**Self-driving disinfectant mist robot**

**Who needs it and why**
- Hospitals, schools and offices that treat rooms and corridors with airborne disinfectant when people are out.
- A mobile robot carries the liquid, turns it into mist and spreads it as it drives.

**Volume**
- 200 robots a year.

**Mist**
- 16 L of water-based, mildly corrosive disinfectant on board.
- At least 1.5 L/h, in droplets under 10 microns.
- Released all round, above 1.1 m.
- Filled by hand from a jug, at no more than 1.15 m.
- Spills and overfilling must not reach the electrics.

**Size and mass**
- Fits a 650 mm circle; no taller than 1.5 m.
- At most 55 kg dry.

**Driving**
- Indoor hard floors, 0.3 m/s while misting, 0.8 m/s in transit.
- Ramps of 1 in 8 and door thresholds of 12 mm, with a full tank.
- Finds its own way and sees low obstacles ahead.
- Stops within 0.3 m from full speed on the level if power is cut, and holds on a ramp.
- Can be pushed by hand after a stop.

**Power**
- 24 V system; 4.3 h of misting per charge at an average of 180 W.
- Must mate with the existing dock: two contact strips of 45 x 9 mm on the front, centred 103 and 141 mm above the floor, 29.4 V and 5 A. The dock's infrared beacon is at 180 mm.

**Safety and abuse**
- Emergency stop that cuts drive and mist, even if one contact fails.
- Stays standing under a side push of 60 N at 1 m, tank full or empty.
- No breakage from 100 N rearward on the mist outlet, 150 N forward on the back of the upper body, or 300 N rearward on the front of the base.

**Service**
- Battery changed on site with hand tools.

# The design

**What the floor and the liquid ask**

At the brief's limit the full robot weighs 55 + 16 = 71 kg. On a 1 in 8 ramp gravity pulls with 71 x 9.81 x 0.124 = 86 N. Rolling resistance of 2 % adds 14 N, so the drive must push with 100 N.

Power sets the battery: 180 W for 4.3 h is 774 Wh. A 24 V lithium pack of 30 Ah would hold 25.2 V x 30 Ah = 756 Wh, too little even when new. I take 40 Ah, or 25.2 x 40 = 1,008 Wh, from 56 cells of 5 Ah, 21 mm thick and 70 mm long. They lie six wide, five high and two long, with four seats empty. At 22.5 mm from cell to cell they fill 135 x 113 x 140 mm of the case's 150 x 120 x 180, which leaves room at the end for the protection board. The cells weigh 56 x 0.07 = 3.9 kg of the pack's 6.

**Making a mist that stays in the air**

Pressure nozzles need a high-pressure pump and still give many coarse drops. An ultrasonic atomiser at 1.7 MHz gives 0.34 x (8π x 0.072 / (1000 x (1.7 x 10⁶)²))^⅓ = 2.9 microns in water. I take a bought four-disc unit rated at 2 to 3 L/h, fed with 36 V and 3.2 A, or 115 W.

Its discs want a constant, shallow depth. On the tank's floor they would see the level fall by 279 mm as 16 L is used. So they sit in a small tray hung in the top of the tank. A 1 L/min pump fills the tray, and an overflow pipe holds the liquid 32 mm above the atomiser's body. The surplus falls back into the tank, and a valve that is open at rest empties the tray.

A 92 mm fan draws air through a washable filter. A baffle turns the air down onto the liquid, and a splash plate keeps drops out of the neck. The neck is an 80 mm tube. Four nozzles at 90 degrees spread the mist without a turning head, which would need a drive and a seal in the wet air.

**A tall tank on a wide base**

A flat tank filling the base, 500 mm across, would be only 81 mm deep, and its liquid would surge across the whole base at each stop. I choose a 280 mm round tank above the electrics. It also carries the neck toward the required height. The price is a higher centre of mass.

The tank is rotomoulded HDPE, 5 mm thick, with a solid rim welded in for the lid's O-ring and inserts. An overfill leaves by a standpipe at about 18 L and runs through a drip pan and hose to the floor. This hose and the tank's own drain hose pass beside the battery's way out. Leads from the wet parts hang in loops, so that drops fall off before the plugs.

**Keeping two driven tyres on the floor**

Two driven wheels on the centre line let the robot turn on the spot. One castor in front and two behind carry the rest. With all five fixed to the frame, the driven tyres would hang in the air at a ramp's foot. There the trailing castors stand 170 mm ahead of and 200 mm behind the axle, and the floor drops 170 / 8 x 200 / 370 = 11.5 mm below their line.

Swing arms would follow the floor, but 4 N m of motor torque on a 100 mm arm shifts a tyre's load by 40 N. Instead one steel beam under the battery carries both motors and two upright 16 mm rods, which slide in ball bushes on the frame. It has 12.5 mm of bump and 15 mm of droop. A ramp's crest takes 11.5 mm of bump and the threshold 12; with 10 mm the robot would rock on its buffers. At full bump the heads of the axle clamps' screws stand 0.85 mm under the base plate, and as the buffers give they rise into holes in it.

Each spring gives 6.6 N/mm x 18 mm = 119 N. With the unsprung weight a tyre bears 165 N. On the ramp that needs a grip of 100 / 330 = 0.30. At the ramp's foot each tyre keeps 165 - 6.6 x 11.5 = 89 N. The half-tilted robot then needs about 54 N, again a grip of 0.30.

**Drive, brake and guides**

A geared motor would need the 96 mm between battery and tyre, where rods and springs stand. Hub motors take only the brakes' 20 mm of it and room for the axles' seats. Each wheel needs 100 x 0.07 / 2 = 3.5 N m, against 4 rated and 10 peak. At 0.8 m/s the 140 mm tyre turns at 109 rpm.

Spring-applied brakes of 5 N m hold 2 x 5 / 0.07 = 143 N against the ramp's 86. A button at the back lifts them for pushing.

At peak torque a tyre pushes with 143 N at the floor. The lower ball bush lies 121 mm up and the upper one 79 mm higher, so the lower carries 143 x 200.5 / 79 = 363 N. At full bump the spring's offset adds (119 + 82.5) x 46 / 79 = 117 N. The bush is rated at 774 N.

**Seeing out through a slot**

A lidar on the head would miss low obstacles. I put it in a 36 mm slot round the base, scanning 319 mm above the floor. The frame's posts and the harness pass the slot inside a black core of 150 mm radius. This hides about 98 degrees behind the scanner and leaves 262. Three sonars and four floor sensors add to it.

**Frame and skins for 200 a year**

The base plate is 7.94 mm steel, which gives the castors' M8 screws nearly one diameter of thread. Three aluminium decks stand on it, on hexagon posts. Brackets are laser-cut and bent; this needs no tools of their own, only flat blanks and plain bends.

The large skins are vacuum formed from 3 mm ABS, since 200 sets don't warrant injection tools half a metre across. Forming asks for draft, round corners and one good face. The drum closes in at both ends, and the housing's tall wall is upright, so both are split in halves. Tray and hood are formed in PP, so that pipes and neck socket can be welded on.

The head and the raised panel are injection moulded. They are smaller, and need webs, bosses or matching weld edges that sheet can't give.

**Power, stop and wiring**

A power board in the front bay feeds a bought dual motor driver, and the mist board above. One contact of the stop button feeds the first stop relay and the brakes. The other feeds the second relay and the brake relay. Either cuts wheels and mist and lets the brakes close. The computer stays on.

The harness climbs through grommets inside the slot's core. Motor leads have slack for the beam's travel. Leads that part under the top cover have unlike plugs, so that 36 V can't reach the level display. The contact strips feed the pack through a fuse and diodes, so the pack never makes them live.

**Building and servicing it**

Castors, columns and posts go on the base plate first, then the beam with its motors from below. Battery, boards and decks follow, and then the tank in its pan. Tray and hood are built onto the lid on a bench. Then come the skins, and last the neck with its head and the filler cap.

For the battery, the rear drum half comes off with four screws, then the strap and the battery's plug. The pack is lifted 50 mm by its handle and drawn out. For the filter, neck and filler cap come off, then four screws free the cover.

**Check against the brief**

- **Size:** met. The rear castors, swung outward, reach 210 + 30 + 37.5 = 277.5 mm from the axis, so the circle is 555 mm. The height is 1,273 mm.
- **Dry mass:** 48 kg is an estimate and may be 2 kg low; to be weighed. The wider base, ballast, bumper and larger castors must share the 5 kg that then remain.
- **Liquid and filling:** met. 16 L stands 50 mm below the standpipe's mouth; the filler's mouth is at 1,031 mm.
- **Mist:** outlet height met, 1,246 mm at the mouths' lowest edge. Output and droplet size at the nozzles are to be tested, as is how far the mist carries.
- **Spills:** drain paths are in place; to be tested with a fast overfill. The standpipe takes 8 L/min; if a jug pours faster, it must be wider.
- **Speed and ramp:** met by torque and brake. At a ramp's crest the wheels need 11.5 mm of bump and have 12.5. With a full tank the castors still bear 64 x 9.81 - 2 x (165 + 6.6 x 11.5) = 146 N there. An empty robot weighs 471 N, less than the 482 N that the two tyres then push up with, so it rocks briefly on its springs, as it does on a threshold. The springs for the new stance must leave its castors loaded.
- **Threshold:** not met. A slow approach needs about 214 N at the front castor, a grip of 0.65; a wet floor may not give it. Under the tyres the step leaves 0.5 mm of the bump travel. The castors need larger wheels, for which base plate, drum edge and battery must rise; the tyres' climb has to be tested wet.
- **Stop:** 0.8² / (2 x 143 / 71) = 0.16 m if the tyres find a grip of 143 / 330 = 0.43, plus the brakes' closing time, for which 0.3 m leaves 0.14 / 0.8 = 0.17 s; to be tested, on a wet floor too.
- **Running time:** met until the pack has aged. The voltage drop of the charging diodes keeps it just short of full, and it is cut off at 21 V. I allow 10 % for both, which leaves 907 Wh against 774. Below 774 / 907 = 85 % of its first capacity the pack will miss the time and has to be changed.
- **Finding its way:** to be tested. The lidar sees 262 degrees at one height. Two of the sonars look upward, so the front one alone must catch what lies below the scan. It sits 260 mm up in the middle of a 530 mm front; if its beam misses low things at the sides, more sonars must go in lower down.
- **Pushing by hand:** met once the stop button is turned out, while the release button is held and the battery has charge. With a flat pack it isn't met: the brakes need a sprung hand lever at the back.
- **Dock:** met. The strips, 45 x 9 mm and centred at 103 and 141 mm, stand 0.5 mm proud of the drum. The receiver sits at 180 mm, and a 7.5 A fuse passes the dock's 5 A.
- **Emergency stop:** met by two separate contacts and relays.
- **Side push:** shifting all load to one side gives about 72 N at 1 m empty and 81 N full, if the mass is centred; to be tested. Fore and aft is weaker: about 24 N at 1 m lifts the rear castors of an empty robot, and a hard stop may make it nod. The base must grow within the 650 mm circle, to carry ballast and set the castors further out, worked out for hard stops down a ramp and the pushes below; ramps then ask for more spring travel.
- **Abuse loads:** not met. 100 N on the outlet bends the neck with 24.6 N m / 17,290 mm³ = 1.4 MPa. The hood's welds and the skins are to be tested. 300 N on the front sonar alone, which stands 1 mm proud, bends the sensor bracket with 45.6 N m / 104 mm³ = 438 MPa, above its steel's 235: it must be braced to the lidar deck. Elsewhere on the front, the drum's strength has yet to be worked out. The robot tips before the outlet sees 100 N. Empty, it also tips under 150 N on the upper body: 150 x 0.55 = 83 N m or more, against 48 x 9.81 x 0.17 = 80. The neck needs a joint that yields first and springs back, at a load worked out from the new stance. The wider stance must take the push on the body, to be tested at its top edge.
- **Service:** met with hex keys.

Other weak spots: there is no contact bumper, reversing relies on the map for the blind sector, and the atomiser's 304 steel resists chlorine less well than the 316 around it. It must be had in 316, or its maker must clear it for the buyer's disinfectant. The controller must hold reversing to 0.1 m/s. On the level the brakes stop a full robot from that in 0.1² / (2 x 143 / 71) = 0.0025 m, or 2.5 mm, plus 10 mm for each 0.1 s that they take to close. Down a ramp it speeds up at 86 / 71 = 1.2 m/s² until they close. If that takes 0.1 s, it rolls 16 mm, reaches 0.22 m/s and needs another 0.22² / (2 x (143 - 86) / 71) = 0.030 m, so 46 mm in all. A bumper round the base must cut the drive, and give by more than this; the closing time has to be measured first. The charging strips must come forward to the bumper's face, or they won't reach the dock.

The model that follows doesn't have these changes yet, and mustn't be released without all of them. Stance, neck joint and bumper come first, as people could get hurt.

design.py (build123d, millimetres) builds the pieces and their assembly, and ends with product, the parts list, where each made piece names the folder of its shop programs. Its other words: bodies: what moves as one, the first standing still; joins: how the copies of a body hold; joints: a tree, each at 0 in the pose drawn; holds_by: the pair that keeps a setting, or hand, or load; stops: copies that meet at the end of a range; rolls: how it runs on the floor; springs: their two ends; cables: drawn only; order: each copy with the way it comes from, and how far; show: about six seconds of the product at work; comes_out: pulls right out; along: threaded on before the wire is fixed; carries: the load of its use; yearly: how many are made in a year; spec: the ratings, loads, sizes and flows of such a product; drives: what moves each axis; tools: tool points with their payload. Part 1 of 4:

FILE: design.py
"""Mist disinfection robot: a round differential-drive base, a 16 L tank, an ultrasonic atomiser and a four-nozzle head. Its front is -y."""

import math

from build123d import *


# ---------------------------------------------------------------- stock and fits
INCH = 25.4
PLATE, BASE_T = INCH / 4, 7.94
GAUGE_10, GAUGE_11, GAUGE_13, GAUGE_14 = 3.42, 3.04, 2.28, 1.9
CLEARANCE = {3: 3.4, 4: 4.5, 6: 6.6, 8: 9}  # holes for metric screws
PITCH = {3: 0.5, 4: 0.7, 6: 1, 8: 1.25, 12: 1.5}
CLINCH_HOLE, CLINCH_SHANK, CLINCH_D, CLINCH_H = 5.4, 0.9, 7.9, 2  # self-clinching nut M4
PIN_D, PIN_L, PIN_WALL, PIN_CHAMFER, PIN_SLOT, PIN_HOLE = 2.5, 12, 0.5, 0.5, 0.3, 2.6  # spring pin ISO 8752; the hole in the piece that it locates
DRILL_POINT = math.tan(math.radians(31))  # a 118 degree drill's cone, as a share of its radius
LEAD_IN = 0.5
FRONT, REAR = 270, 90  # bearings about the upright axis
SIDES = (-1, 1)

# ---------------------------------------------------------------- skin; paths are (radius, height, corner radius) on the outer face
WALL = 3
SEAM = 0.6
FORMED_PLUS = 0.1  # a formed wall may come out so much thicker
SKIN_HOLE = 5  # for the M4 screws, which must find their nuts behind a formed shell
BASE_R = 265
DRUM_Z0, DRUM_Z1 = 80, 292
DRUM_PATH = [(BASE_R - 20, 58), (BASE_R, 86, 20), (BASE_R, 283, 14), (BASE_R - 30, 304)]
SONAR_Z, SONAR_D = 260, 34
DOCK_Z, DOCK_W, DOCK_H = 180, 68, 20
CONTACT_ZS, CONTACT_W, CONTACT_H = (103, 141), 45, 9
REVEAL = 0.6  # gap round what looks through the drum
SERVICE_Z, SERVICE_SPREAD, SERVICE_WINDOW, COUPLING_WINDOW = 235, 48, (92, 40, 8), 40
SERVICE_BEARING, COUPLING_BEARING = REAR + SERVICE_SPREAD, REAR - SERVICE_SPREAD  # electrics on the left, liquid on the right, the battery's way out between them
SHELL_BEARINGS = (22, 158, 202, 338)  # screws beside the side seams
DRUM_SCREW_ZS = (135, 245)

LINER_WALL, LINER_R, CORE_R = 2, 247.5, 150
LINER_SCREW_R = 215
BAND_Z0, BAND_Z1, BAND_R = 328, 362, 261.3
SKIRT_Z0, SKIRT_Z1, SKIRT_OPENING_R = 348, 548, 150
SKIRT_KNEE, SKIRT_SHOULDER = (264, 373), (162, SKIRT_Z1)
SKIRT_PATH = [(BASE_R + 0.5, SKIRT_Z0 - 14), (*SKIRT_KNEE, 45), (*SKIRT_SHOULDER, 16), (0, SKIRT_Z1)]
SKIRT_SCREW_Z = 355
EYE_Z, EYE_SPREAD, EYE_D = 455, 30, 16  # the two upward sonars
STOP_Z, STOP_HOLE, STOP_GRIP = 440, 22.5, WALL + 0.45  # stop button at the back

HOUSING_R, HOUSING_Z0, HOUSING_Z1 = 152, 550, 1013
HOUSING_PATH = [(HOUSING_R - 40, HOUSING_Z0 - 60), (HOUSING_R, HOUSING_Z0 - 20, 10), (HOUSING_R, 1001, 24), (HOUSING_R - 45, 1027)]
FOAM_T, FOAM_GAP, FOOT_SEAL_W = 3, HOUSING_Z0 - SKIRT_Z1, 3  # closed-cell EPDM under housing and cover, squeezed by a third
STRAP_BEARINGS = (18, 162, 198, 342)
HOUSING_SCREW_ZS = (580, 780, 965)
GRILLE_Z, GRILLE_SLOT, GRILLE_PITCH, GRILLE_COUNT = 868, (27, 5.6), (36, 8), (3, 7)
MESH_SPAN, MESH_H, MESH_T = 44, 64, 0.6  # behind the grille; degrees wide

PANEL_R, PANEL_TOP, PANEL_FOOT, PANEL_WALL = 182, 838, 474, 2.5
PANEL_W, PANEL_FLANK, PANEL_CORNER, PANEL_EDGE, PANEL_BLEND = 118, 9, 20, 7, 100  # width at the housing; lean of the flanks
PANEL_SCREW_X, PANEL_SCREW_ZS, PANEL_BOSS_D, PANEL_SINK_D = 38, (747, 822), 12, 8.4
PANEL_SEAT, PANEL_INSERT, INSERT_D, MOULD_DRAFT = 4, 4, 5, 1
SLIT_Z, SLIT_W, SLIT_H, WINDOW_LAP, WINDOW_T = 687, 18, 170, 4, 2
LIGHT_HOLE_Z, LIGHT_HOLE_D = 612, 11  # passes the lead's plug

COVER_WALL, COVER_R, COVER_Z0, COVER_Z1 = 2.5, 134.5, HOUSING_Z1, 1029.5  # a hatch: its rim laps the housing's lip and sheds spills outside
COVER_SEAT = HOUSING_Z1 + FOAM_GAP
COVER_TOP = COVER_SEAT + COVER_WALL
COVER_PATH = [(COVER_R + 2.5, COVER_TOP - 12.5), (COVER_R, COVER_TOP, 4), (54, COVER_TOP, 14), (34, COVER_TOP + 24)]  # the collar stands 0.7 off the neck and takes a knock on the head
COVER_SCREW_R, COVER_STANDOFF, COVER_GASKET, COVER_EYE = 117, 25, (125.5, 130.5), (39.4, 54)  # the gasket's radii; its eye grips the filler
FILLER_X, FILLER_D, FILLER_BORE, FILLER_TOP, FILLER_PITCH, FILLER_THREAD = 100, 40, 32, 1031, 2, 10
CAP_D, CAP_H, CAP_T, CAP_CHAMFER, CAP_RELIEF = 52, 14, 3, 2, 4

NECK_D, NECK_WALL, NECK_Z0, NECK_Z1 = 80, 4, 974, 1192
NECK_LEAD, NECK_LEAD_ANGLE, SOCKET_GLAND = 4, 15, 2.65  # the socket's O-ring is squeezed 12 % and fitted with silicone grease
HUB_D, HUB_H, HEAD_WALL = 125, 22, 3
NOZZLE_COUNT, NOZZLE_BEARING, NOZZLE_D, NOZZLE_RISE, NOZZLE_REACH, NOZZLE_ROOT = 4, 45, 30, 23, 152, 3  # root: height of their axes' meeting point over the neck's end
SPIGOT_H, SPIGOT_BORE, SPIGOT_SHOULDER, SPIGOT_PLAY, WEB_W, PIN_DRAFT = 20, 66, 1.2, 0.1, 30.4, 0.6
SHUT_OFF = 3  # lean of the steps in the head's seam, where the halves of its moulds shut on each other
CORD, RING_DEPTH, RING_WIDTH = 3, 2.4, 4  # an O-ring of 3 mm cord, squeezed 20 %

# ---------------------------------------------------------------- running gear
TRACK, WHEEL_D, WHEEL_W = 390, 140, 48
AXLE_Z = WHEEL_D / 2
AXLE_D, AXLE_FLATS, RIM_D, STATOR_D, STATOR_W = 16, 14, 116, 96, 20
HUB_BEARING = (17, 35, 10)  # 6003-2RS
BRAKE_D, BRAKE_W, BRAKE_BOSS = 86, 20, (8, 4)  # on the inner side of each motor
CASTOR_H = 100  # floor to the top of its plate
CASTOR_SPOTS = [(FRONT, 200), (REAR + 36, 210), (REAR - 36, 210)]  # bearing and radius; the two at the back

# ---------------------------------------------------------------- suspension
# One beam carries both motors and slides on two upright rods: their torque leaves the tyres' load alone, and both tyres prop the frame against a side push.
BUMP, DROOP = 12.5, 15
GUIDE_X, GUIDE_Y, SPRING_Y = 132, -68, 46
BEAM_TOP, BEAM_W, BEAM_TAIL = 44, 70, 64
BEAM_Z = BEAM_TOP - BASE_T
SADDLE_W, SADDLE_YS, SADDLE_TOP, SADDLE_SCREW_Y, SADDLE_PINS = 36, (-84, 24), AXLE_Z + 6.5, -46, [(11, -52), (-11, 18)]
AXLE_END, GROOVE_W = TRACK / 2 - GUIDE_X + SADDLE_W / 2, AXLE_D + 0.05
CLAMP_L, CLAMP_SCREW_Y, CLAMP_ROOM = 44, 14, 14  # as the buffers give, the screws' heads rise into holes in the base plate
ROD_D, ROD_L, ROD_PRESS, ROD_THREAD = 16, 190, 0.03, 16
BUSH_OD, BUSH_L, BUSH_GROOVES, BUSH_PLAY = 28, 37, (26.5, 1.6, 27), 0.03  # linear ball bush; its grooves: over both, wide, root
COLUMN_D, COLUMN_BORE, COLUMN_FLANGE, COLUMN_SPIGOT, COLUMN_PLAY, COLUMN_SCREW_R = 38, 20, (60, 8), (34, 5), 0.2, 24.5
COLUMN_TOP = BEAM_TOP + ROD_L - DROOP
BUFFER_D, BUFFER_H, BUFFER_STUD = 20, 15, 10
SPRING_WIRE, SPRING_D, SPRING_COILS, SPRING_FREE, SPRING_FITTED = 3, 28, 8, 74, CASTOR_H - BEAM_TOP  # 6.6 N/mm and 119 N; with the unsprung weight each tyre bears 165 N
GUIDE_D, GUIDE_H, GUIDE_CHAMFER = 20, SPRING_FITTED - BUFFER_H - BUMP, 2

# ---------------------------------------------------------------- frame
BASE_PLATE_R, BASE_PLATE_FRONT = 261.3, -241
BASE_Z = CASTOR_H + BASE_T
WHEEL_WELL, BRAKE_WELL, MOTOR_LEAD_X = (57, 146), (46, 84), 94
POST_CIRCLE, POST_AF, POST_STUD, POST_THREAD, POST_RELIEF = 260, INCH * 5 / 8, 14, 14, (4.6, 2)
LIDAR_DECK_R, LIDAR_DECK_TOP = 250.5, 289  # its edge and that of the base plate stand 0.7 behind the drum, and take a knock on it
SKIRT_DECK_R, SKIRT_DECK_Z = 257, 333
TANK_DECK_R, TANK_DECK_W, TANK_DECK_Z, TANK_DECK_NOTCH = 182, 230, 448, (140, 64)
LIDAR_DECK_Z, SKIRT_DECK_TOP, TANK_DECK_TOP = LIDAR_DECK_TOP - GAUGE_11, SKIRT_DECK_Z + GAUGE_11, TANK_DECK_Z + PLATE
HARNESS_HOLES = [(-45, -108), (45, -108)]
HARNESS_GROMMET, HOSE_GROMMET, LEAD_GROMMET, PAN_GROMMET = (40, 32, GAUGE_11), (24, 15, GAUGE_11), (20, 12, BASE_T), (22, 14, 2)  # hole, bore, panel
BATTERY, BATTERY_FLOOR, PAD_T, PAD_SQUEEZE = (150, 180, 120), 62.5, 6, 2  # lifted by 50, it is drawn out at the back; no hose, board or panel stands in that way
BATTERY_HANDLE, BATTERY_HANDLE_Y = (70, 20, 14), 70
TRAY_INSIDE, TRAY_FLANGE, TRAY_SCREW_X, TRAY_SCREW_Y = 186, 119, 60, 109
BATTERY_WELL_W, BATTERY_STRAP_W, BATTERY_STRAP_Y, BATTERY_SCREW_X = BATTERY[0] + 6, 30, 32, 94
BATTERY_Z = BATTERY_FLOOR + PAD_T - PAD_SQUEEZE
BATTERY_TOP = BATTERY_Z + BATTERY[2]
STAY_W, STAY_FOOT, STAY_TOP, STAY_SCREW_R, STAY_PIN_R = 24, 226, 257, 236, 250
LUG_W, LUG_FOOT, LUG_TOP, LUG_SCREW_R, LUG_PIN_R = 20, 233, 364, 241, 250
SENSOR_Y, SENSOR_PLATE, SENSOR_FOOT, SENSOR_SCREW = 243, (120, 282), 207, (48, 219)
SERVICE_R, SERVICE_TOP, SERVICE_FOOT, SERVICE_SCREW_R = 247, 262, 214, 225
SERVICE_W, SERVICE_SCREW_X, COUPLING_W, COUPLING_SCREW_X = 112, 47, 46, 12
SERVICE_PITCH, SWITCH_CUT, PANEL_THREAD, CHARGE_CAP = 30, (19.2, 12.9), 16, (19, 9, 2)  # the cap: across, long, crown
BLOCK, BLOCK_Z, BLOCK_POCKET, BLOCK_SCREW_X, BLOCK_SCREW_Z = (76, 62, 13), 125, (40, 56, 4, 7), 29, 135  # the pocket: wide, high, corner, deep
CONTACT_T, CONTACT_SCREW_X = 9.5, 12
DOCK_SCREW_X, DOCK_LEAD_HOLE, CONTACT_LEAD_HOLE, SONAR_THREAD = 25, 10, 15, 30
STRAP_W, STRAP_FOOT, STRAP_TAB, STRAP_SCREW_R, STRAP_PIN_R = 26, 178, 118, 166, 155
CROWN_TAB, CROWN_TOP, CROWN_PIN_R, CROWN_ACCESS = 110, COVER_SEAT - COVER_STANDOFF + GAUGE_10, 137, 8
CLIFF_SPOTS, CLIFF_THREAD, CLIFF_H, CLIFF_NOSE = [(-205, -115), (-80, -226), (80, -226), (205, -115)], 12, 22, 16  # ahead of the front castor and of each wheel

# ---------------------------------------------------------------- wet module
PAN_WALL, PAN_R, PAN_H = 2, 141, 42
TANK_R, TANK_WALL, TANK_TOP, TANK_OPENING_R, TANK_KNEE, TANK_EDGE = 140, 5, 835, 114, 18, 8
TANK_RIM_T, TANK_RIM_STEP, TANK_RIM_PLAY, TANK_TRIM = 20, 3, 1, 12  # the moulding is trimmed to height, and a solid rim is set into it and welded
TANK_PAD_R, TANK_PAD_T, TANK_PAD_GAP, TANK_PAD_NOTCH = 112, 10, 7, 26  # takes up what height is left over, and the tank's swelling with heat
PAN_FLOOR = TANK_DECK_TOP + PAN_WALL
TANK_Z0 = PAN_FLOOR + TANK_PAD_GAP
DRAIN_AT, DRAIN_PILOT, DRAIN_FLANGE, DRAIN_SHANK, DRAIN_ROOM = (98, 46), 16, (26, 3), (15, 20), 44
SPILL_AT, SPILL_OUT, SPILL_THREAD, SPILL_HOLE, SPILL_HOSE = (-98, 46), (-130, 92), 26.4, 27, 28  # G3/4; from the pan to the floor
STANDPIPE_D, STANDPIPE_WALL, STANDPIPE_HOLE, STANDPIPE_TOP, STANDPIPE_DROP = 20, 2, INCH * 51 / 64, 800, 3  # its mouth lies 50 over the 16 L level and 68 under the fan's opening, and takes 8 L/min
FITTING_THREAD, FITTING_HOLE = 10, 10.2
SPACER = (6, 4.3, 12)  # carries a hood screw's pull past both flanges and gaskets: across, bore, long
GASKET_T, FLANGE_PLUS = 4, 0.5  # closed-cell EPDM foam, squeezed 31 %; the hood's flange comes out thicker than its walls
GASKET_GAP = (SPACER[2] - 2 * WALL - FLANGE_PLUS) / 2
GASKET_SQUEEZE = GASKET_T - GASKET_GAP
SPACER_HOLE = 6.5
LID_R, LID_T, LID_SCREW_R, LID_SCREWS, LID_RING_R = 138, 10, 128, 10, 119
TANK_INSERT, INSERT_PILOT = (6.5, 8, 1.25), (5.4, 13)  # self-tapping: across, long, outer pitch; its hole, blind in the rim: across, deep
LID_Z = TANK_TOP
LID_TOP = LID_Z + LID_T
TUB_X, TUB, TUB_DRAFT, TUB_EDGE, TUB_ROOT = -6, (128, 172, 14), 3, 6, 3  # tray and hood, inside at the rim
TUB_FLANGE, TUB_SCREWS = (166, 210, 46), (154, 90)
TRAY_DEPTH, HOOD_TOP = 75, 970
TRAY_RIM = LID_TOP + GASKET_GAP + WALL
TRAY_FLOOR = TRAY_RIM - TRAY_DEPTH
HOOD_Z = TRAY_RIM + GASKET_GAP
ATOMISER_X, ATOMISER_FLANGE, ATOMISER_HOLES = 5.5, (84.6, 140.8, 0.8), (58, 125.6)
ATOMISER_L, ATOMISER_H, ATOMISER_EAVES, PROBE_H, PROBE_D, PROBE_Y = 111.8, 27.5, 24, 48, 14, -15.6
ATOMISER_DISCS, DISC_D, DISC_RING_D = [(24, 12), (24, -34), (-24, 36), (-24, -10)], 16, 28
LIQUID_LEVEL = TRAY_FLOOR + ATOMISER_H + 32
PIPE_X, RISER_Y, OVERFLOW_Y, VALVE_Y, FLOAT_Y = -49, -54, -18, 18, 54
OVERFLOW_D, OVERFLOW_SPIGOT, OVERFLOW_BORE, OVERFLOW_DROP, OVERFLOW_HEAD = 20, 17, 13, 15, 4  # 1 L/min stands 4 mm over the mouth
PUMP_D, PUMP_H, PUMP_BARB, PUMP_GAP = 38, 44, 14, 2  # the tank's floor keeps it on its hose
PUMP_Z = TANK_Z0 + TANK_WALL + PUMP_GAP + PUMP_H
PUMP_HOSE = (16, 11.4, 30)  # across, bore, long
RISER_D, RISER_WALL, RISER_Z0, RISER_Z1 = 12, 2, PUMP_Z + PUMP_BARB + 2, LIQUID_LEVEL + 10
GLAND_X, GLAND_YS, GLAND_THREAD, GLAND_L, GLAND_H, HOOD_GLAND_AT = -99, (-21, 0, 21), 12, 8, 21, (-46, 58)
GAUGE_AT, GAUGE_L = (88, -48), 360
FILLER_SPIGOT, FILLER_SEAT, FILLER_THROAT, WELD_PLAY = 36, 4, 28, 0.2
SOCKET_D, SOCKET_TOP, SOCKET_SPIGOT, SOCKET_BORE, SOCKET_RING_Z, SLIP = 92, 1014, 78, 70, 1004, 0.4
FAN_Z, FAN_GASKET_T, FAN_STANDOFF, FAN_BOSS_D = 912, 1.5, 1.25, 8
FILTER_WALL, FILTER_PAD, FILTER_BARS = 1.5, 3, 11
BAFFLE_W, BAFFLE_Y, BAFFLE_FOOT, BAFFLE_Z0, BAFFLE_SCREW = 100, -50, -69.5, 860, (30, -62)
SPLASH_W, SPLASH_Y, SPLASH_FOOT, SPLASH_Z, SPLASH_TIP, SPLASH_SCREW = 64, 49, 73, 932, -36, (20, 64)

# ---------------------------------------------------------------- electrics
LIDAR_Y, LIDAR_D, LIDAR_BASE, LIDAR_H, LIDAR_SCREWS, LIDAR_LEAD_HOLE = -196, 76, 18, 41, (40, 40), 14
RIM_LIGHT_R, RIM_LIGHT_SPAN, STRIP_W, STRIP_T = 250, 124, 10, 2
BOARD_T, BOARD_CORNER, BOARD_INSET, BOARD_HOLE, BOARD_SPAN, STANDOFF_H, PLUG_H = 1.6, 3, 4.5, 3.2, 120, 10, 7
POWER_AT, POWER_BOARD = (0, -163, BASE_Z + STANDOFF_H), (280, 80)
POWER_PLUGS = {"charger": (-131, 12), "dock": (-131, -16), "battery": (-84, -29), "switch": (-68, 33), "release": (-54, 33), "drive": (-24, 30), "mist": (20, 30),
               "left brake": (62, 33), "right brake": (74, 33), "computer": (88, 33), "driver": (133, -16), "motion": (118, -33), "stop": (100, -33),
               **{f"cliff {k + 1}": (38 + 15 * k, -33) for k in range(len(CLIFF_SPOTS))}}
MOTION_AT, MOTION_BOARD = (0, -10, SKIRT_DECK_TOP + STANDOFF_H), (110, 70)
MOTION_PLUGS = {"left eye": (-38, -29), "sonar": (-13, -29), "dock": (13, -29), "right eye": (38, -29), "mist": (-30, 29), "computer": (10, 29), "power": (32, 29)}
MIST_AT, MIST_BOARD = (-202, 0, SKIRT_DECK_TOP + STANDOFF_H), (72, 150)  # under the skirt's cone, outside what drips from the housing
MIST_PLUGS = {"fan": (21, -26), "pump": (21, -13), "valve": (21, 0), "float": (21, 13), "gauge": (21, -42), "link": (21, 32), "supply": (21, 54), "converter": (-6, 66), "level light": (12, -68), "front light": (-12, -68), "rear light": (-29, 52)}
DRIVER_X, DRIVER, DRIVER_SOCKETS = -194, (150, 76, 33), {"left motor": (24, 20), "right motor": (-14, 20), "supply": (-44, -20), "link": (-44, 20)}  # hangs under the lidar deck
CLINCH_STANDOFF_D = 7.1
COMPUTER_AT, COMPUTER, COMPUTER_SOCKETS = (0, -178, SKIRT_DECK_TOP), (146, 90, 38), {"lidar": (-22, -20), "link": (10, -20), "supply": (42, -20)}
CONVERTER_AT, CONVERTER, CONVERTER_SOCKETS = (0, 185, SKIRT_DECK_TOP), (100, 74, 32), {"in": (-26, 18), "out": (26, 18)}
BATTERY_SOCKET = (-55, 70)
LINE_PLUG, LINE_CLIP, EYE_PLUG_AT, STOP_PLUG_AT, CROWN_PLUG_Z = (10, 40), (12, 14, 7), (125, -150), (-120, 165), 912  # across, long; its clip: wide, long, high
ATOMISER_PLUG, ATOMISER_CLIP, ATOMISER_PLUG_Z = (20, 100), (12, 25, 13), 920
UNIT_EAR, UNIT_FOOT, SOCKET_BOX = 12, 3, (14, 10, 6)  # mounting ears and sockets of the cased units

# ---------------------------------------------------------------- catalogue sizes
BUTTON_HEAD = {4: (7.6, 2.2, 2.5), 6: (10.5, 3.3, 4), 8: (14, 4.4, 5)}  # ISO 7380: across, high, key
CAP_HEAD = {3: (5.5, 3, 2.5), 4: (7, 4, 3), 6: (10, 6, 5)}  # ISO 4762
SUNK_HEAD = {6: (13.44, 3.72, 4)}  # ISO 10642
NUT = {4: (7, 3.2), 10: (16, 5), 12: (18, 5), 16: (19, 3), SPILL_THREAD: (32, 6), 30: (36, 5)}  # across flats, high
LOCK_NUT_H, WASHER = 5, (9, 4.3, 0.8)  # ISO 10511 M4; nylon washer M4: across, bore, thick
STANDOFF = {3: (5.5, 6)}  # across flats; stud and depth of thread
BEND = 3.4  # cables bend round so many diameters
LANE_R, JOG_R, JOG_ZS = 144.5, 153, (503, 533)  # leads climb between tank and housing, and stand off round the drip pan

CASTOR_D = 75  # wheel diameter
CASTOR_W = 25  # tread width
CASTOR_PL = 77  # plate length
CASTOR_PW = 67  # plate width
CASTOR_PT = 2.5  # plate thickness
CASTOR_HX = 61.5  # bolt holes apart, along the plate's length
CASTOR_HY = 51.5  # bolt holes apart, along its width
CASTOR_HOLE = 8.2  # bolt hole
CASTOR_OFF = 30  # axle behind the swivel axis
CASTOR_HUB = 32  # hub length, between the fork's legs
CASTOR_AXLE = 8  # axle bolt
CASTOR_T = 2.5  # fork sheet thickness
CASTOR_RACE = 50  # diameter of the swivel bearing
CASTOR_RH = 9  # height of the swivel bearing

FAN_S = 92  # side of the square frame
FAN_T = 25  # depth of the frame
FAN_P = 82.5  # pitch of the four screw holes
FAN_HOLE = 4.3  # screw hole
FAN_FL = 4  # thickness of each of the two flanges
FAN_BORE = 88.2  # air duct's inner diameter
FAN_HUB = 37  # rotor hub's diameter
FAN_BLADES = 7  # blades
FAN_ARMS = 4  # struts that hold the motor
FAN_ARM = 3  # depth of the struts
FAN_WIRE = 1.4  # lead's outer diameter

ESTOP_D = 22  # threaded body in the hole
ESTOP_COLLAR = 29.5  # collar diameter
ESTOP_COLLAR_H = 11  # collar height
ESTOP_HEAD = 40  # mushroom head diameter
ESTOP_HEAD_H = 19  # head height
ESTOP_RISE = 39  # head's top above the panel
ESTOP_TRAVEL = 5  # travel to the latch
ESTOP_PANEL = 2  # panel thickness that it is drawn for
ESTOP_MAX_PANEL = 5  # thickest panel
ESTOP_NUT = 29  # fixing ring diameter
ESTOP_NUT_H = 6  # fixing ring height
ESTOP_DEEP = 47  # depth behind the panel's front
ESTOP_BLOCK_W = 10  # width of one contact block
ESTOP_BLOCK_L = 38  # length of the contact blocks
ESTOP_BLOCKS = 2  # contact blocks side by side
ESTOP_SCREW = 5.5  # head of a terminal screw, turned from behind

PUSH_HEAD = 18  # head diameter
PUSH_HEAD_H = 2  # head height
PUSH_BUTTON = 12  # button diameter
PUSH_RAISE = 0.3  # how far the button stands above the head
PUSH_TRAVEL = 2.5  # button travel
PUSH_THREAD_L = 15  # threaded length behind the panel's front
PUSH_DEPTH = 26  # depth behind the panel's front, without the tabs
PUSH_TAB_PITCH = 4  # between its three tabs
PUSH_TAB_L = 7  # tab length
PUSH_NUT = (18, 3)  # nut across flats, high
PUSH_PANEL = 2  # panel thickness that its nut is drawn for

GX_RING = 2  # pins on the circle
GX_MID = 0  # pins in the middle, 0 or 1
GX_PC = 7.6  # pins' circle
GX_PIND = 2  # pin diameter
GX_THREAD = 16  # thread, pitch 1 mm
GX_FRONT = 11.5  # from the panel's back to the front end
GX_FLANGE = 19  # flange diameter
GX_FT = 2.5  # flange thickness
GX_REAR = 16  # diameter behind the flange
GX_BACK = 7.5  # from the panel's back to the insert's end
GX_CUP = 4.5  # length of the solder cups
GX_L = 23.5  # length overall
GX_INSIDE = 13.2  # bore for the plug
GX_NUT = 18  # nut across flats
GX_NUTT = 2  # nut thickness
GX_PANEL = 2  # panel thickness that its nut is drawn for


# ================================================================ drawing helpers
UP = (Align.CENTER, Align.CENTER, Align.MIN)
DOWN = (Align.CENTER, Align.CENTER, Align.MAX)
FLIP = Rot(180, 0, 0)


def turns(path):
    """The left normals of a path's legs, and the angle by which it turns left at each point."""
    ways = [(Vector(b[:2]) - Vector(a[:2])).normalized() for a, b in zip(path, path[1:])]
    angles = [math.degrees(math.atan2(a.cross(b).Z, a.dot(b))) for a, b in zip(ways, ways[1:])]
    return [Vector(-way.Y, way.X) for way in ways], [0, *angles, 0]


def shifted(path, by):
    """The path that runs parallel to this one, on its left."""
    normals, angles = turns(path)
    out = []
    for point, before, after, angle in zip(path, [normals[0], *normals], [*normals, normals[-1]], angles):
        spot = Vector(point[:2]) + (before + after) * (by / (1 + before.dot(after)))
        out.append((spot.X, spot.Y, *(radius - by * math.copysign(1, angle) for radius in point[2:])))
    return out


def outline(path, plane=Plane.XZ):
    """A closed sketch through the points; a third number rounds that corner."""
    with BuildSketch(plane) as sketch:
        Polygon(*(point[:2] for point in path), align=None)
        for u, v, radius in (point for point in path if len(point) > 2):
            fillet(sketch.vertices().sort_by_distance((u, v, 0))[0], radius)
    return sketch.sketch.faces()[0]


def wall(path, thickness):
    """The section of a wall that lies on the left of the path."""
    return outline([*path, *shifted(path, thickness)[::-1]])


def filled(path):
    """The section between the path and the upright axis."""
    return outline([(0, path[0][1]), *path, *([(0, path[-1][1])] if path[-1][0] else [])])


def bent(thickness, *corners):
    """A strip of sheet on the left of the corners, with an inner bend radius of one thickness."""
    angles = turns(corners)[1]
    return [corners[0], *((*corner, thickness * (2 if angle > 0 else 1)) for corner, angle in zip(corners[1:-1], angles[1:-1])), corners[-1]], thickness


def strip(section, width, corner=3):
    """Adds a bent strip, as wide in y as given, with its four free corners rounded."""
    path, thickness = section
    blank = extrude(wall(path, thickness), amount=width / 2, both=True)
    tips = [(u, y, v) for u, v in (shifted(path, thickness / 2)[end][:2] for end in (0, -1)) for y in (-width / 2, width / 2)]
    fillet([blank.edges().sort_by_distance(tip)[0] for tip in tips], corner)


def holes(d, places, depth=20):
    """Cuts a hole along the z of each place, as deep to either side."""
    with Locations(*places):
        Cylinder(d / 2, 2 * depth, mode=Mode.SUBTRACT)


def pilot_depth(d, depth):
    return depth + 3 * PITCH[d]


def blind_threads(d, depth, places):
    """Cuts a tapped blind hole down from each place, with its tap drill's deeper hole."""
    core, floor = (d - PITCH[d]) / 2, pilot_depth(d, depth)
    with BuildPart() as cutter:
        revolve(filled([(0.01, -floor - core * DRILL_POINT), (core, -floor), (core, -depth), (d / 2, -depth), (d / 2, 0)]))
    with Locations(*places):
        add(cutter.part, mode=Mode.SUBTRACT)


def hexagon(across, z0, z1):
    with BuildSketch(Plane.XY.offset(z0)) as sketch:
        RegularPolygon(across / 2, 6, major_radius=False)
    extrude(sketch.sketch, amount=z1 - z0)


def rod(d, z0, z1, at=(0, 0), mode=Mode.ADD):
    with Locations((*at, z0)):
        Cylinder(d / 2, z1 - z0, align=UP, mode=mode)


def between(z0, z1):
    """Keeps what lies between two heights."""
    with Locations((0, 0, z0)):
        Box(4 * BASE_R, 4 * BASE_R, z1 - z0, align=UP, mode=Mode.INTERSECT)


# ================================================================ places
def radial(bearing, r, z, lean=0):
    """A place on a round wall: z points outward, leaning up, and x runs level."""
    return Rot(0, 0, bearing) * Pos(r, 0, z) * Rot(0, -lean, 0) * Location(Plane.YZ)


def grid(at, dx, dy):
    """The four corners of a rectangle about a place."""
    return [at * Pos(i * dx / 2, j * dy / 2) for i in SIDES for j in SIDES]


def ring(bearings, r, z=0):
    return [Rot(0, 0, bearing) * Pos(r, 0, z) for bearing in bearings]


def flat(places):
    """The same places, seen from above on z = 0."""
    return [Pos(place.position.X, place.position.Y) for place in places]


def slope(degrees):
    return math.tan(math.radians(degrees))


def chord(r, width):
    """How far from the axis a flat of that width touches a round wall from inside."""
    return math.sqrt(r * r - width * width / 4)


SKIRT_LEAN = math.degrees(math.atan2(SKIRT_KNEE[0] - SKIRT_SHOULDER[0], SKIRT_SHOULDER[1] - SKIRT_KNEE[1]))


def cone_r(z):
    return SKIRT_KNEE[0] - (z - SKIRT_KNEE[1]) * slope(SKIRT_LEAN)


RIM_LEAN = math.degrees(math.atan2(SKIRT_PATH[0][0] - SKIRT_KNEE[0], SKIRT_KNEE[1] - SKIRT_PATH[0][1]))
RIM_R = SKIRT_KNEE[0] + (SKIRT_KNEE[1] - SKIRT_SCREW_Z) * slope(RIM_LEAN)
DRUM_SCREWS = [radial(bearing, BASE_R, z) for bearing in SHELL_BEARINGS for z in DRUM_SCREW_ZS]
SKIRT_SCREWS = [radial(bearing, RIM_R + FORMED_PLUS, SKIRT_SCREW_Z) for bearing in SHELL_BEARINGS]
HOUSING_SCREWS = [radial(bearing, HOUSING_R, z) for bearing in STRAP_BEARINGS for z in HOUSING_SCREW_ZS]
INSERT_Y = chord(HOUSING_R, 2 * PANEL_SCREW_X + INSERT_D)
PANEL_INSERTS = [radial(FRONT, INSERT_Y, z) * Pos(side * PANEL_SCREW_X, 0) for side in SIDES for z in PANEL_SCREW_ZS]
PANEL_SCREWS = [place * Pos(0, 0, PANEL_SEAT) for place in PANEL_INSERTS]
EYES = [radial(FRONT + side * EYE_SPREAD, cone_r(EYE_Z), EYE_Z, SKIRT_LEAN) for side in SIDES]
STOP_BUTTON = radial(REAR, cone_r(STOP_Z), STOP_Z, SKIRT_LEAN)
LINER_SCREWS = ring(range(45, 360, 90), LINER_SCREW_R, LIDAR_DECK_TOP + LINER_WALL)
COVER_SCREWS = ring(STRAP_BEARINGS, COVER_SCREW_R, COVER_TOP + FORMED_PLUS)
WINDOW_R = chord(PANEL_R - PANEL_WALL, SLIT_W + 2 * WINDOW_LAP + 1)
NECK_BORE = NECK_D - 2 * NECK_WALL
NOZZLES = [radial(NOZZLE_BEARING + k * 360 / NOZZLE_COUNT, 0, NOZZLE_ROOT, NOZZLE_RISE) for k in range(NOZZLE_COUNT)]
NOZZLE_L = NOZZLE_REACH / math.cos(math.radians(NOZZLE_RISE))


# ================================================================ skin
def half_shell(path, z0, z1, side):
    """Adds the front (-1) or rear (1) half of a round formed shell."""
    revolve(wall(path, WALL))
    with Locations((0, side * (BASE_R + SEAM / 2), z0)):
        Box(4 * BASE_R, 2 * BASE_R, z1 - z0, align=UP, mode=Mode.INTERSECT)


def on_side(places, side):
    return [place for place in places if place.position.Y * side > 0]


def drum_openings():
    """Sonar, docking window and charging strips, drawn on the plane that faces the front."""
    with BuildSketch() as openings:
        with Locations((0, SONAR_Z)):
            Circle(SONAR_D / 2 + REVEAL)
        with Locations((0, DOCK_Z)):
            SlotOverall(DOCK_W + 2 * REVEAL, DOCK_H + 2 * REVEAL)
        with Locations(*[(0, z) for z in CONTACT_ZS]):
            SlotOverall(CONTACT_W + 2 * REVEAL, CONTACT_H + 2 * REVEAL)
    return Plane.XZ * openings.sketch


def service_openings():
    """The windows for the service panel and the drain coupling, by their bearings, each drawn about its middle."""
    with BuildSketch() as service:
        RectangleRounded(*SERVICE_WINDOW)
    with BuildSketch() as coupling:
        Circle(COUPLING_WINDOW / 2)
    return {SERVICE_BEARING: service.sketch, COUPLING_BEARING: coupling.sketch}


def grille_slots():
    with BuildSketch() as slots:
        with Locations((0, GRILLE_Z)), GridLocations(*GRILLE_PITCH, *GRILLE_COUNT):
            SlotOverall(*GRILLE_SLOT)
    return Plane.XZ * slots.sketch


def make_drum_front():
    with BuildPart() as drum:
        half_shell(DRUM_PATH, DRUM_Z0, DRUM_Z1, -1)
        extrude(drum_openings(), amount=2 * BASE_R, dir=(0, -1, 0), mode=Mode.SUBTRACT)
        holes(SKIN_HOLE, on_side(DRUM_SCREWS, -1))
    return drum.part


def make_drum_rear():
    with BuildPart() as drum:
        half_shell(DRUM_PATH, DRUM_Z0, DRUM_Z1, 1)
        for bearing, opening in service_openings().items():
            extrude(radial(bearing, BASE_R, SERVICE_Z) * opening, amount=20, both=True, mode=Mode.SUBTRACT)
        holes(SKIN_HOLE, on_side(DRUM_SCREWS, 1))
    return drum.part


LINER_PATH = [(LINER_R, LIDAR_DECK_TOP + LINER_WALL), (CORE_R, LIDAR_DECK_TOP + LINER_WALL, 3), (CORE_R - 3, SKIRT_DECK_Z + 10)]


def make_slot_liner():
    with BuildPart() as liner:
        revolve(wall(LINER_PATH, LINER_WALL))
        between(LIDAR_DECK_TOP, SKIRT_DECK_Z - 1)
        holes(LIDAR_D + 2, [Pos(0, LIDAR_Y, LIDAR_DECK_TOP)])
        holes(CLEARANCE[4], LINER_SCREWS)
    return liner.part


def make_light_band():
    """One half of the opal ring, on +x; its upper part is bonded inside the skirt's rim."""
    with BuildPart() as band:
        revolve(wall([(BAND_R, BAND_Z0), (BAND_R, BAND_Z1)], WALL))
        with Locations((BASE_R + SEAM / 2, 0, BAND_Z0)):
            Box(2 * BASE_R, 4 * BASE_R, BAND_Z1 - BAND_Z0, align=UP, mode=Mode.INTERSECT)
        holes(SKIN_HOLE, [place for place in SKIRT_SCREWS if place.position.X > 0])
    return band.part


def make_skirt():
    with BuildPart() as skirt:
        revolve(wall(SKIRT_PATH, WALL))
        between(SKIRT_Z0, SKIRT_Z1 + 1)
        holes(2 * SKIRT_OPENING_R, [Pos(0, 0, SKIRT_Z1)])
        holes(SKIN_HOLE, SKIRT_SCREWS)
        holes(EYE_D, EYES)
        holes(STOP_HOLE, [STOP_BUTTON])
    return skirt.part


def make_housing_front():
    with BuildPart() as housing:
        half_shell(HOUSING_PATH, HOUSING_Z0, HOUSING_Z1, -1)
        extrude(grille_slots(), amount=BASE_R, dir=(0, -1, 0), mode=Mode.SUBTRACT)
        holes(SKIN_HOLE, on_side(HOUSING_SCREWS, -1))
        holes(INSERT_D, PANEL_INSERTS)
        holes(LIGHT_HOLE_D, [radial(FRONT, HOUSING_R, LIGHT_HOLE_Z)])
    return housing.part


def make_housing_rear():
    with BuildPart() as housing:
        half_shell(HOUSING_PATH, HOUSING_Z0, HOUSING_Z1, 1)
        holes(SKIN_HOLE, on_side(HOUSING_SCREWS, 1))
    return housing.part


def panel_body(inset):
    """The raised panel as a solid, or the room inside it: a round face that blends into the skirt, between leaning flanks."""
    lift = 1.8 / math.cos(math.radians(SKIRT_LEAN))
    low, root, nose = PANEL_FOOT - 30, HOUSING_R - 30, PANEL_R + 60
    knee = low + (cone_r(low) + lift - PANEL_R) / slope(SKIRT_LEAN)
    face = shifted([(cone_r(low) + lift, low), (PANEL_R, knee, PANEL_BLEND), (PANEL_R, PANEL_TOP + 20)], inset)
    with BuildPart() as body:
        for y in (root, nose):
            lean = (y - chord(HOUSING_R, PANEL_W)) * slope(PANEL_FLANK) + inset
            half, top = PANEL_W / 2 - lean, PANEL_TOP - inset - (y - HOUSING_R) * slope(PIN_DRAFT)
            add(outline([(-half, low + 10), (half, low + 10), (half, top, PANEL_CORNER - inset), (-half, top, PANEL_CORNER - inset)], Plane.XZ.offset(y)))
        loft()
        revolve(filled(face), mode=Mode.INTERSECT)
        fillet([edge for edge in body.edges() if edge.center().Z > low + 12 and max(end.Y for end in edge.vertices()) < 5 - chord(PANEL_R, PANEL_W)], PANEL_EDGE - inset)
    return body.part


BOSS_L = PANEL_R - INSERT_Y


def panel_bosses():
    """The four screw bosses as solids, drafted toward the housing."""
    with BuildPart() as bosses:
        with Locations(*[place * Pos(0, 0, -PANEL_SEAT) for place in PANEL_INSERTS]):
            Cone(PANEL_BOSS_D / 2, PANEL_BOSS_D / 2 + BOSS_L * slope(MOULD_DRAFT), BOSS_L, align=UP)
        add(panel_body(PANEL_WALL / 2), mode=Mode.INTERSECT)
    return bosses.part


def panel_seat():
    """What the panel lies against: the housing, and the skirt with a gap."""
    with BuildPart() as seat:
        revolve(filled(shifted(SKIRT_PATH, -0.5)))
        rod(2 * HOUSING_R, SKIRT_Z0, HOUSING_Z1)
    return seat.part


def make_raised_panel():
    with BuildPart() as panel:
        add(panel_body(0))
        add(panel_body(PANEL_WALL), mode=Mode.SUBTRACT)
        add(panel_bosses())
        with Locations(radial(FRONT, WINDOW_R - 0.5, SLIT_Z)):  # flat land for the window
            Box(SLIT_W + 2 * WINDOW_LAP + 2, SLIT_H + 2 * WINDOW_LAP + 2, PANEL_WALL - 0.5, align=UP)
        between(PANEL_FOOT, PANEL_TOP + 1)
        add(panel_seat(), mode=Mode.SUBTRACT)
        with BuildSketch(Plane(radial(FRONT, WINDOW_R - 1, SLIT_Z))):
            RectangleRounded(SLIT_W, SLIT_H, 3)
        extrude(amount=8, taper=-MOULD_DRAFT, mode=Mode.SUBTRACT)
        holes(CLEARANCE[4], PANEL_SCREWS)
        with Locations(*PANEL_SCREWS):
            Cone(PANEL_SINK_D / 2, PANEL_SINK_D / 2 + BOSS_L * slope(PIN_DRAFT), BOSS_L, align=UP, mode=Mode.SUBTRACT)
    return panel.part


def make_level_window():
    with BuildPart() as window:
        with BuildSketch():
            RectangleRounded(SLIT_W + 2 * WINDOW_LAP, SLIT_H + 2 * WINDOW_LAP, 3)
        extrude(amount=WINDOW_T)
    return window.part


def make_top_cover():
    with BuildPart() as cover:
        revolve(wall(COVER_PATH, COVER_WALL))
        between(COVER_Z0, COVER_Z1)
        holes(FILLER_D + 2, [Pos(FILLER_X, 0, COVER_Z1)])
        holes(SKIN_HOLE, COVER_SCREWS, 5)
    return cover.part


def make_cover_gasket():
    """Lies on the housing's lip, with an eye round the filler."""
    with BuildPart() as gasket:
        with BuildSketch():
            Circle(COVER_GASKET[1])
            Circle(COVER_GASKET[0], mode=Mode.SUBTRACT)
            with Locations((FILLER_X, 0)):
                Circle(COVER_EYE[1] / 2)
                Circle(COVER_EYE[0] / 2, mode=Mode.SUBTRACT)
        extrude(amount=FOAM_T)
    return gasket.part


CAP_DEPTH = CAP_H - CAP_T


def make_filler_cap():
    """Knurled, with an M40 x 2 thread; its underside is z = 0."""
    bore, relief = FILLER_D / 2, FILLER_D / 2 + 0.5
    with BuildPart() as cap:
        revolve(outline([(bore, 0), (CAP_D / 2 - LEAD_IN, 0), (CAP_D / 2, LEAD_IN), (CAP_D / 2, CAP_H - CAP_CHAMFER), (CAP_D / 2 - CAP_CHAMFER, CAP_H), (0, CAP_H),
                         (0, CAP_DEPTH), (relief, CAP_DEPTH), (relief, CAP_DEPTH - CAP_RELIEF), (bore, CAP_DEPTH - CAP_RELIEF)]))
    return cap.part


NECK_TIP = NECK_D - 2 * NECK_LEAD * slope(NECK_LEAD_ANGLE)


def make_neck():
    length = NECK_Z1 - NECK_Z0
    with BuildPart() as neck:
        revolve(outline([(NECK_BORE / 2, 0), (NECK_TIP / 2, 0), (NECK_D / 2, NECK_LEAD), (NECK_D / 2, length), (NECK_BORE / 2, length)]))
    return neck.part


HEAD_SEAM, NOZZLE_START = HUB_H - HEAD_WALL, NOZZLE_D / 3


def head_passages():
    """The chamber in which the mist parts, and the four nozzles' bores."""
    with BuildPart() as passages:
        revolve(filled([(SPIGOT_BORE / 2, -SPIGOT_H), (SPIGOT_BORE / 2 + (SPIGOT_H + HEAD_SEAM) * slope(PIN_DRAFT), HEAD_SEAM)]))
        with Locations(*[place * Pos(0, 0, NOZZLE_START + HEAD_WALL) for place in NOZZLES]):
            Cylinder(NOZZLE_D / 2 - HEAD_WALL, NOZZLE_L - NOZZLE_START - HEAD_WALL, align=UP)
    return passages.part


def head_ramps(reach):
    """Four wedges with leaning flanks that rise from the seam's plane to the nozzles' axes."""
    top = NOZZLE_ROOT + reach * slope(NOZZLE_RISE)
    foot = WEB_W / 2 + (top - HEAD_SEAM) * slope(SHUT_OFF)
    section = outline([(-foot, HEAD_SEAM), (foot, HEAD_SEAM), (WEB_W / 2, top), (-WEB_W / 2, top)], Plane.YZ.offset(reach))
    with BuildPart() as ramp:
        extrude(section, amount=reach, dir=Vector(-1, 0, -slope(NOZZLE_RISE)).normalized())
        between(HEAD_SEAM, top)
    with BuildPart() as ramps:
        with PolarLocations(0, NOZZLE_COUNT, NOZZLE_BEARING):
            add(ramp.part)
    return ramps.part


def under_seam(reach, floor):
    """The room under the seam between the head's halves."""
    with BuildPart() as room:
        with Locations(Pos(0, 0, floor) * Rot(0, 0, NOZZLE_BEARING)):
            Box(2 * reach, 2 * reach, HEAD_SEAM - floor, align=UP)
        add(head_ramps(reach))
    return room.part


def whole_head():
    """Hub, spigot and four nozzles; z = 0 bears on the neck's end."""
    spigot, rim, lean = (NECK_BORE - SPIGOT_PLAY) / 2, HUB_D / 2, HEAD_SEAM * slope(PIN_DRAFT)
    tip, shoulder = spigot - SPIGOT_H * slope(PIN_DRAFT), spigot + SPIGOT_SHOULDER
    with BuildPart() as head:
        add(head_ramps(rim + 1))  # webs between the hub's top and the nozzles
        revolve(filled([(rim, HEAD_SEAM), (rim + lean, 2 * HEAD_SEAM)]), mode=Mode.INTERSECT)
        revolve(filled([(tip - LEAD_IN, -SPIGOT_H), (tip, 1 - SPIGOT_H), (spigot, 0), (rim - lean, 0), (rim, HEAD_SEAM), (rim, HUB_H, HEAD_WALL - 0.2), (0, HUB_H)]))
        revolve(outline([(shoulder, 0), (rim - HEAD_WALL, 0), (rim - HEAD_WALL - lean, HEAD_SEAM), (shoulder + lean, HEAD_SEAM)]), mode=Mode.SUBTRACT)
        with Locations(*[place * Pos(0, 0, NOZZLE_START) for place in NOZZLES]):
            Cylinder(NOZZLE_D / 2, NOZZLE_L - NOZZLE_START, align=UP)
        add(head_passages(), mode=Mode.SUBTRACT)
    return head.part


def make_head_bottom():
    with BuildPart() as half:
        add(whole_head())
        add(under_seam(2 * NOZZLE_REACH, -2 * SPIGOT_H), mode=Mode.INTERSECT)
    return half.part


def make_head_top():
    with BuildPart() as half:
        add(whole_head())
        add(under_seam(2 * NOZZLE_REACH, -2 * SPIGOT_H), mode=Mode.SUBTRACT)
    return half.part


# ================================================================ places inside
POST_PITCH = POST_CIRCLE / math.sqrt(2)
POSTS = grid(Pos(), POST_PITCH, POST_PITCH)
CASTOR_PLATES = [Pos((Rot(0, 0, bearing) * Pos(r, 0, CASTOR_H)).position) for bearing, r in CASTOR_SPOTS]
CASTORS = [plate * Rot(0, 0, FRONT) for plate in CASTOR_PLATES]
CASTOR_SCREWS = [place * Pos(0, 0, -CASTOR_PT) * FLIP for plate in CASTOR_PLATES for place in grid(plate, CASTOR_HX, CASTOR_HY)]
WHEELS = [Location(Plane((side * TRACK / 2, 0, AXLE_Z), x_dir=(0, 0, 1), z_dir=(side, 0, 0))) for side in SIDES]
SADDLES = [Pos(side * GUIDE_X, 0, BEAM_TOP) for side in SIDES]
SADDLE_H = SADDLE_TOP - BEAM_TOP
SADDLE_SCREWS = [saddle * Pos(0, SADDLE_SCREW_Y, SADDLE_H) for saddle in SADDLES]
CLAMPS = [Pos(side * GUIDE_X, 0, AXLE_Z + AXLE_FLATS / 2) for side in SIDES]
CLAMP_SCREWS = [clamp * Pos(0, way * CLAMP_SCREW_Y, PLATE) for clamp in CLAMPS for way in SIDES]
RODS, SPRINGS = ([saddle * Pos(0, y) for saddle in SADDLES] for y in (GUIDE_Y, SPRING_Y))
BUFFERS = [spring * Pos(0, 0, SPRING_FITTED) for spring in SPRINGS]
COLUMNS, COLUMN_H = [Pos(side * GUIDE_X, GUIDE_Y, BASE_Z) for side in SIDES], COLUMN_TOP - BASE_Z
COLUMN_HOLES = ring(range(45, 360, 90), COLUMN_SCREW_R, COLUMN_FLANGE[1])
COLUMN_SCREWS = [column * hole for column in COLUMNS for hole in COLUMN_HOLES]

TRAY_SCREWS = grid(Pos(0, 0, BASE_Z + GAUGE_14), 2 * TRAY_SCREW_X, 2 * TRAY_SCREW_Y)
BATTERY_SCREWS = [Pos(side * BATTERY_SCREW_X, BATTERY_STRAP_Y, BASE_Z + GAUGE_14) for side in SIDES]
STAY_SCREWS = ring(SHELL_BEARINGS, STAY_SCREW_R, BASE_Z + GAUGE_10)
SENSOR_SCREWS = [Pos(side * SENSOR_SCREW[0], -SENSOR_SCREW[1], BASE_Z + GAUGE_13) for side in SIDES]
SERVICE_SCREWS = [Rot(0, 0, bearing) * Pos(SERVICE_SCREW_R, side * x, BASE_Z + GAUGE_13) for bearing, x in ((SERVICE_BEARING, SERVICE_SCREW_X), (COUPLING_BEARING, COUPLING_SCREW_X)) for side in SIDES]
CLIFFS = [Pos(*spot, BASE_Z) for spot in CLIFF_SPOTS]
LEAD_GROMMETS = [Pos(side * MOTOR_LEAD_X, 0, CASTOR_H) for side in SIDES]
LIDAR = Pos(0, LIDAR_Y, LIDAR_DECK_TOP)
LUG_SCREWS = ring(SHELL_BEARINGS, LUG_SCREW_R, SKIRT_DECK_TOP + GAUGE_13)
STRAP_SCREWS = ring(STRAP_BEARINGS, STRAP_SCREW_R, TANK_DECK_TOP + GAUGE_10)
LID_BEARINGS = [STRAP_BEARINGS[0] + k * 360 // LID_SCREWS for k in range(LID_SCREWS)]
TUB_HOLES = grid(Pos(), *TUB_SCREWS)
TRAY = Pos(TUB_X, 0, TRAY_RIM)
HOOD = Pos(TUB_X, 0, HOOD_Z)
HOOD_H = HOOD_TOP - HOOD_Z
CEILING = HOOD_TOP - WALL
ATOMISER = Pos(ATOMISER_X, 0, TRAY_FLOOR)
FAN_SEAT = Pos(TUB_X, 0) * radial(FRONT, TUB[1] / 2 - (FAN_Z - HOOD_Z) * slope(TUB_DRAFT), FAN_Z, TUB_DRAFT) * Pos(0, 0, WALL) * Rot(0, 0, -90)
FAN = FAN_SEAT * Pos(0, 0, FAN_STANDOFF)
BAFFLE_SCREWS = [Pos(TUB_X + side * BAFFLE_SCREW[0], BAFFLE_SCREW[1], HOOD_TOP) for side in SIDES]
SPLASH_SCREWS = [Pos(side * SPLASH_SCREW[0], SPLASH_SCREW[1], HOOD_TOP) for side in SIDES]
LID_GLANDS = [Pos(GLAND_X, y, LID_TOP) for y in GLAND_YS]
PINNED = {  # the places of the spring pins in each piece; none stands out of its underside, and they clock what is screwed on top
    "Wheel beam-1": [saddle * Pos(*spot, -BASE_T) for saddle in SADDLES for spot in SADDLE_PINS],
    "Base plate-1": ring(SHELL_BEARINGS, STAY_PIN_R, CASTOR_H),
    "Skirt deck-1": ring(SHELL_BEARINGS, LUG_PIN_R, SKIRT_DECK_Z),
    "Tank deck-1": ring(STRAP_BEARINGS, STRAP_PIN_R, TANK_DECK_Z),
    **{f"Tank strap-{n}": ring([bearing], CROWN_PIN_R, LID_TOP + LEAD_IN) for n, bearing in enumerate(STRAP_BEARINGS, 1)},
}


def face_on(bearing, r, z, x=0):
    return radial(bearing, r, z) * Pos(x, 0)


BLOCK_SCREWS = [face_on(FRONT, SENSOR_Y - GAUGE_13, BLOCK_SCREW_Z, side * BLOCK_SCREW_X) * FLIP for side in SIDES]
DOCK_SCREWS = [face_on(FRONT, SENSOR_Y - GAUGE_13, DOCK_Z, side * DOCK_SCREW_X) * FLIP for side in SIDES]
CONTACT_SCREWS = [face_on(FRONT, SENSOR_Y + BLOCK_POCKET[3], z, side * CONTACT_SCREW_X) * FLIP for z in CONTACT_ZS for side in SIDES]
SWITCH, CHARGER, RELEASE = (face_on(SERVICE_BEARING, SERVICE_R, SERVICE_Z, k * SERVICE_PITCH) for k in (-1, 0, 1))
DRAIN_COUPLING = radial(COUPLING_BEARING, SERVICE_R, SERVICE_Z)
DRIVER_SEAT = Pos(DRIVER_X, 0, LIDAR_DECK_TOP - STANDOFF_H) * Rot(0, 0, 90) * FLIP


def board_posts(at, size):
    """At the corners, and in the middle of long edges."""
    xs, ys = ([k * (edge / 2 - BOARD_INSET) for k in ((-1, 0, 1) if edge > BOARD_SPAN else SIDES)] for edge in size)
    return [Pos(at) * Pos(x, y) for x in xs for y in ys]


def unit_ears(at, size):
    return grid(Pos(at), size[0] - UNIT_EAR, size[1] - UNIT_EAR)


POWER_POSTS = board_posts(POWER_AT, POWER_BOARD)
DECK_POSTS = board_posts(MOTION_AT, MOTION_BOARD) + board_posts(MIST_AT, MIST_BOARD)
DRIVER_POSTS = [DRIVER_SEAT * ear for ear in unit_ears((0, 0, 0), DRIVER)]
UNIT_EARS = unit_ears(COMPUTER_AT, COMPUTER) + unit_ears(CONVERTER_AT, CONVERTER)


# ================================================================ frame
def make_base_plate():
    with BuildPart() as plate:
        with BuildSketch() as blank:
            Circle(BASE_PLATE_R)
            with Locations((0, BASE_PLATE_FRONT)):
                Rectangle(BASE_PLATE_R, BASE_PLATE_R, align=(Align.CENTER, Align.MAX), mode=Mode.SUBTRACT)
            RectangleRounded(BATTERY_WELL_W, TRAY_INSIDE + 2 * GAUGE_14 + 5, 2, mode=Mode.SUBTRACT)
            with GridLocations(TRACK, 0, 2, 1):
                RectangleRounded(*WHEEL_WELL, 6, mode=Mode.SUBTRACT)
            with GridLocations(TRACK - WHEEL_W, 0, 2, 1):
                RectangleRounded(*BRAKE_WELL, 4, mode=Mode.SUBTRACT)
        extrude(amount=BASE_T)
        holes(COLUMN_SPIGOT[0] + COLUMN_PLAY, flat(COLUMNS))
        holes(LEAD_GROMMET[0], flat(LEAD_GROMMETS))
        holes(CLAMP_ROOM, flat(CLAMP_SCREWS))
        holes(SPILL_HOSE + 2, [Pos(*SPILL_OUT)])
        holes(CLIFF_THREAD + 0.5, flat(CLIFFS))
        holes(CLEARANCE[6], POSTS)
        holes(8, flat(CASTOR_SCREWS))
        holes(6, flat(BUFFERS + TRAY_SCREWS + BATTERY_SCREWS + STAY_SCREWS + SENSOR_SCREWS + SERVICE_SCREWS))
        holes(4, flat(COLUMN_SCREWS))
        holes(3, flat(POWER_POSTS))
        holes(PIN_D, flat(PINNED["Base plate-1"]))
    return plate.part


def deck_ways():
    """Cuts the holes that both round decks share: posts, harness and hoses."""
    holes(CLEARANCE[6], POSTS)
    holes(HARNESS_GROMMET[0], [Pos(*spot) for spot in (*HARNESS_HOLES, SPILL_AT)])
    holes(HOSE_GROMMET[0], [Pos(*DRAIN_AT)])


def make_lidar_deck():
    with BuildPart() as deck:
        rod(2 * LIDAR_DECK_R, 0, GAUGE_11)
        deck_ways()
        holes(LIDAR_LEAD_HOLE, flat([LIDAR]))
        holes(CLEARANCE[3], flat(grid(LIDAR, *LIDAR_SCREWS)))
        holes(CLINCH_HOLE, flat(LINER_SCREWS))
        holes(CLINCH_STANDOFF_D, flat(DRIVER_POSTS))
    return deck.part


def make_skirt_deck():
    with BuildPart() as deck:
        rod(2 * SKIRT_DECK_R, 0, GAUGE_11)
        deck_ways()
        holes(CLINCH_HOLE, flat(LUG_SCREWS + UNIT_EARS))
        holes(3, flat(DECK_POSTS))
        holes(PIN_D, flat(PINNED["Skirt deck-1"]))
    return deck.part
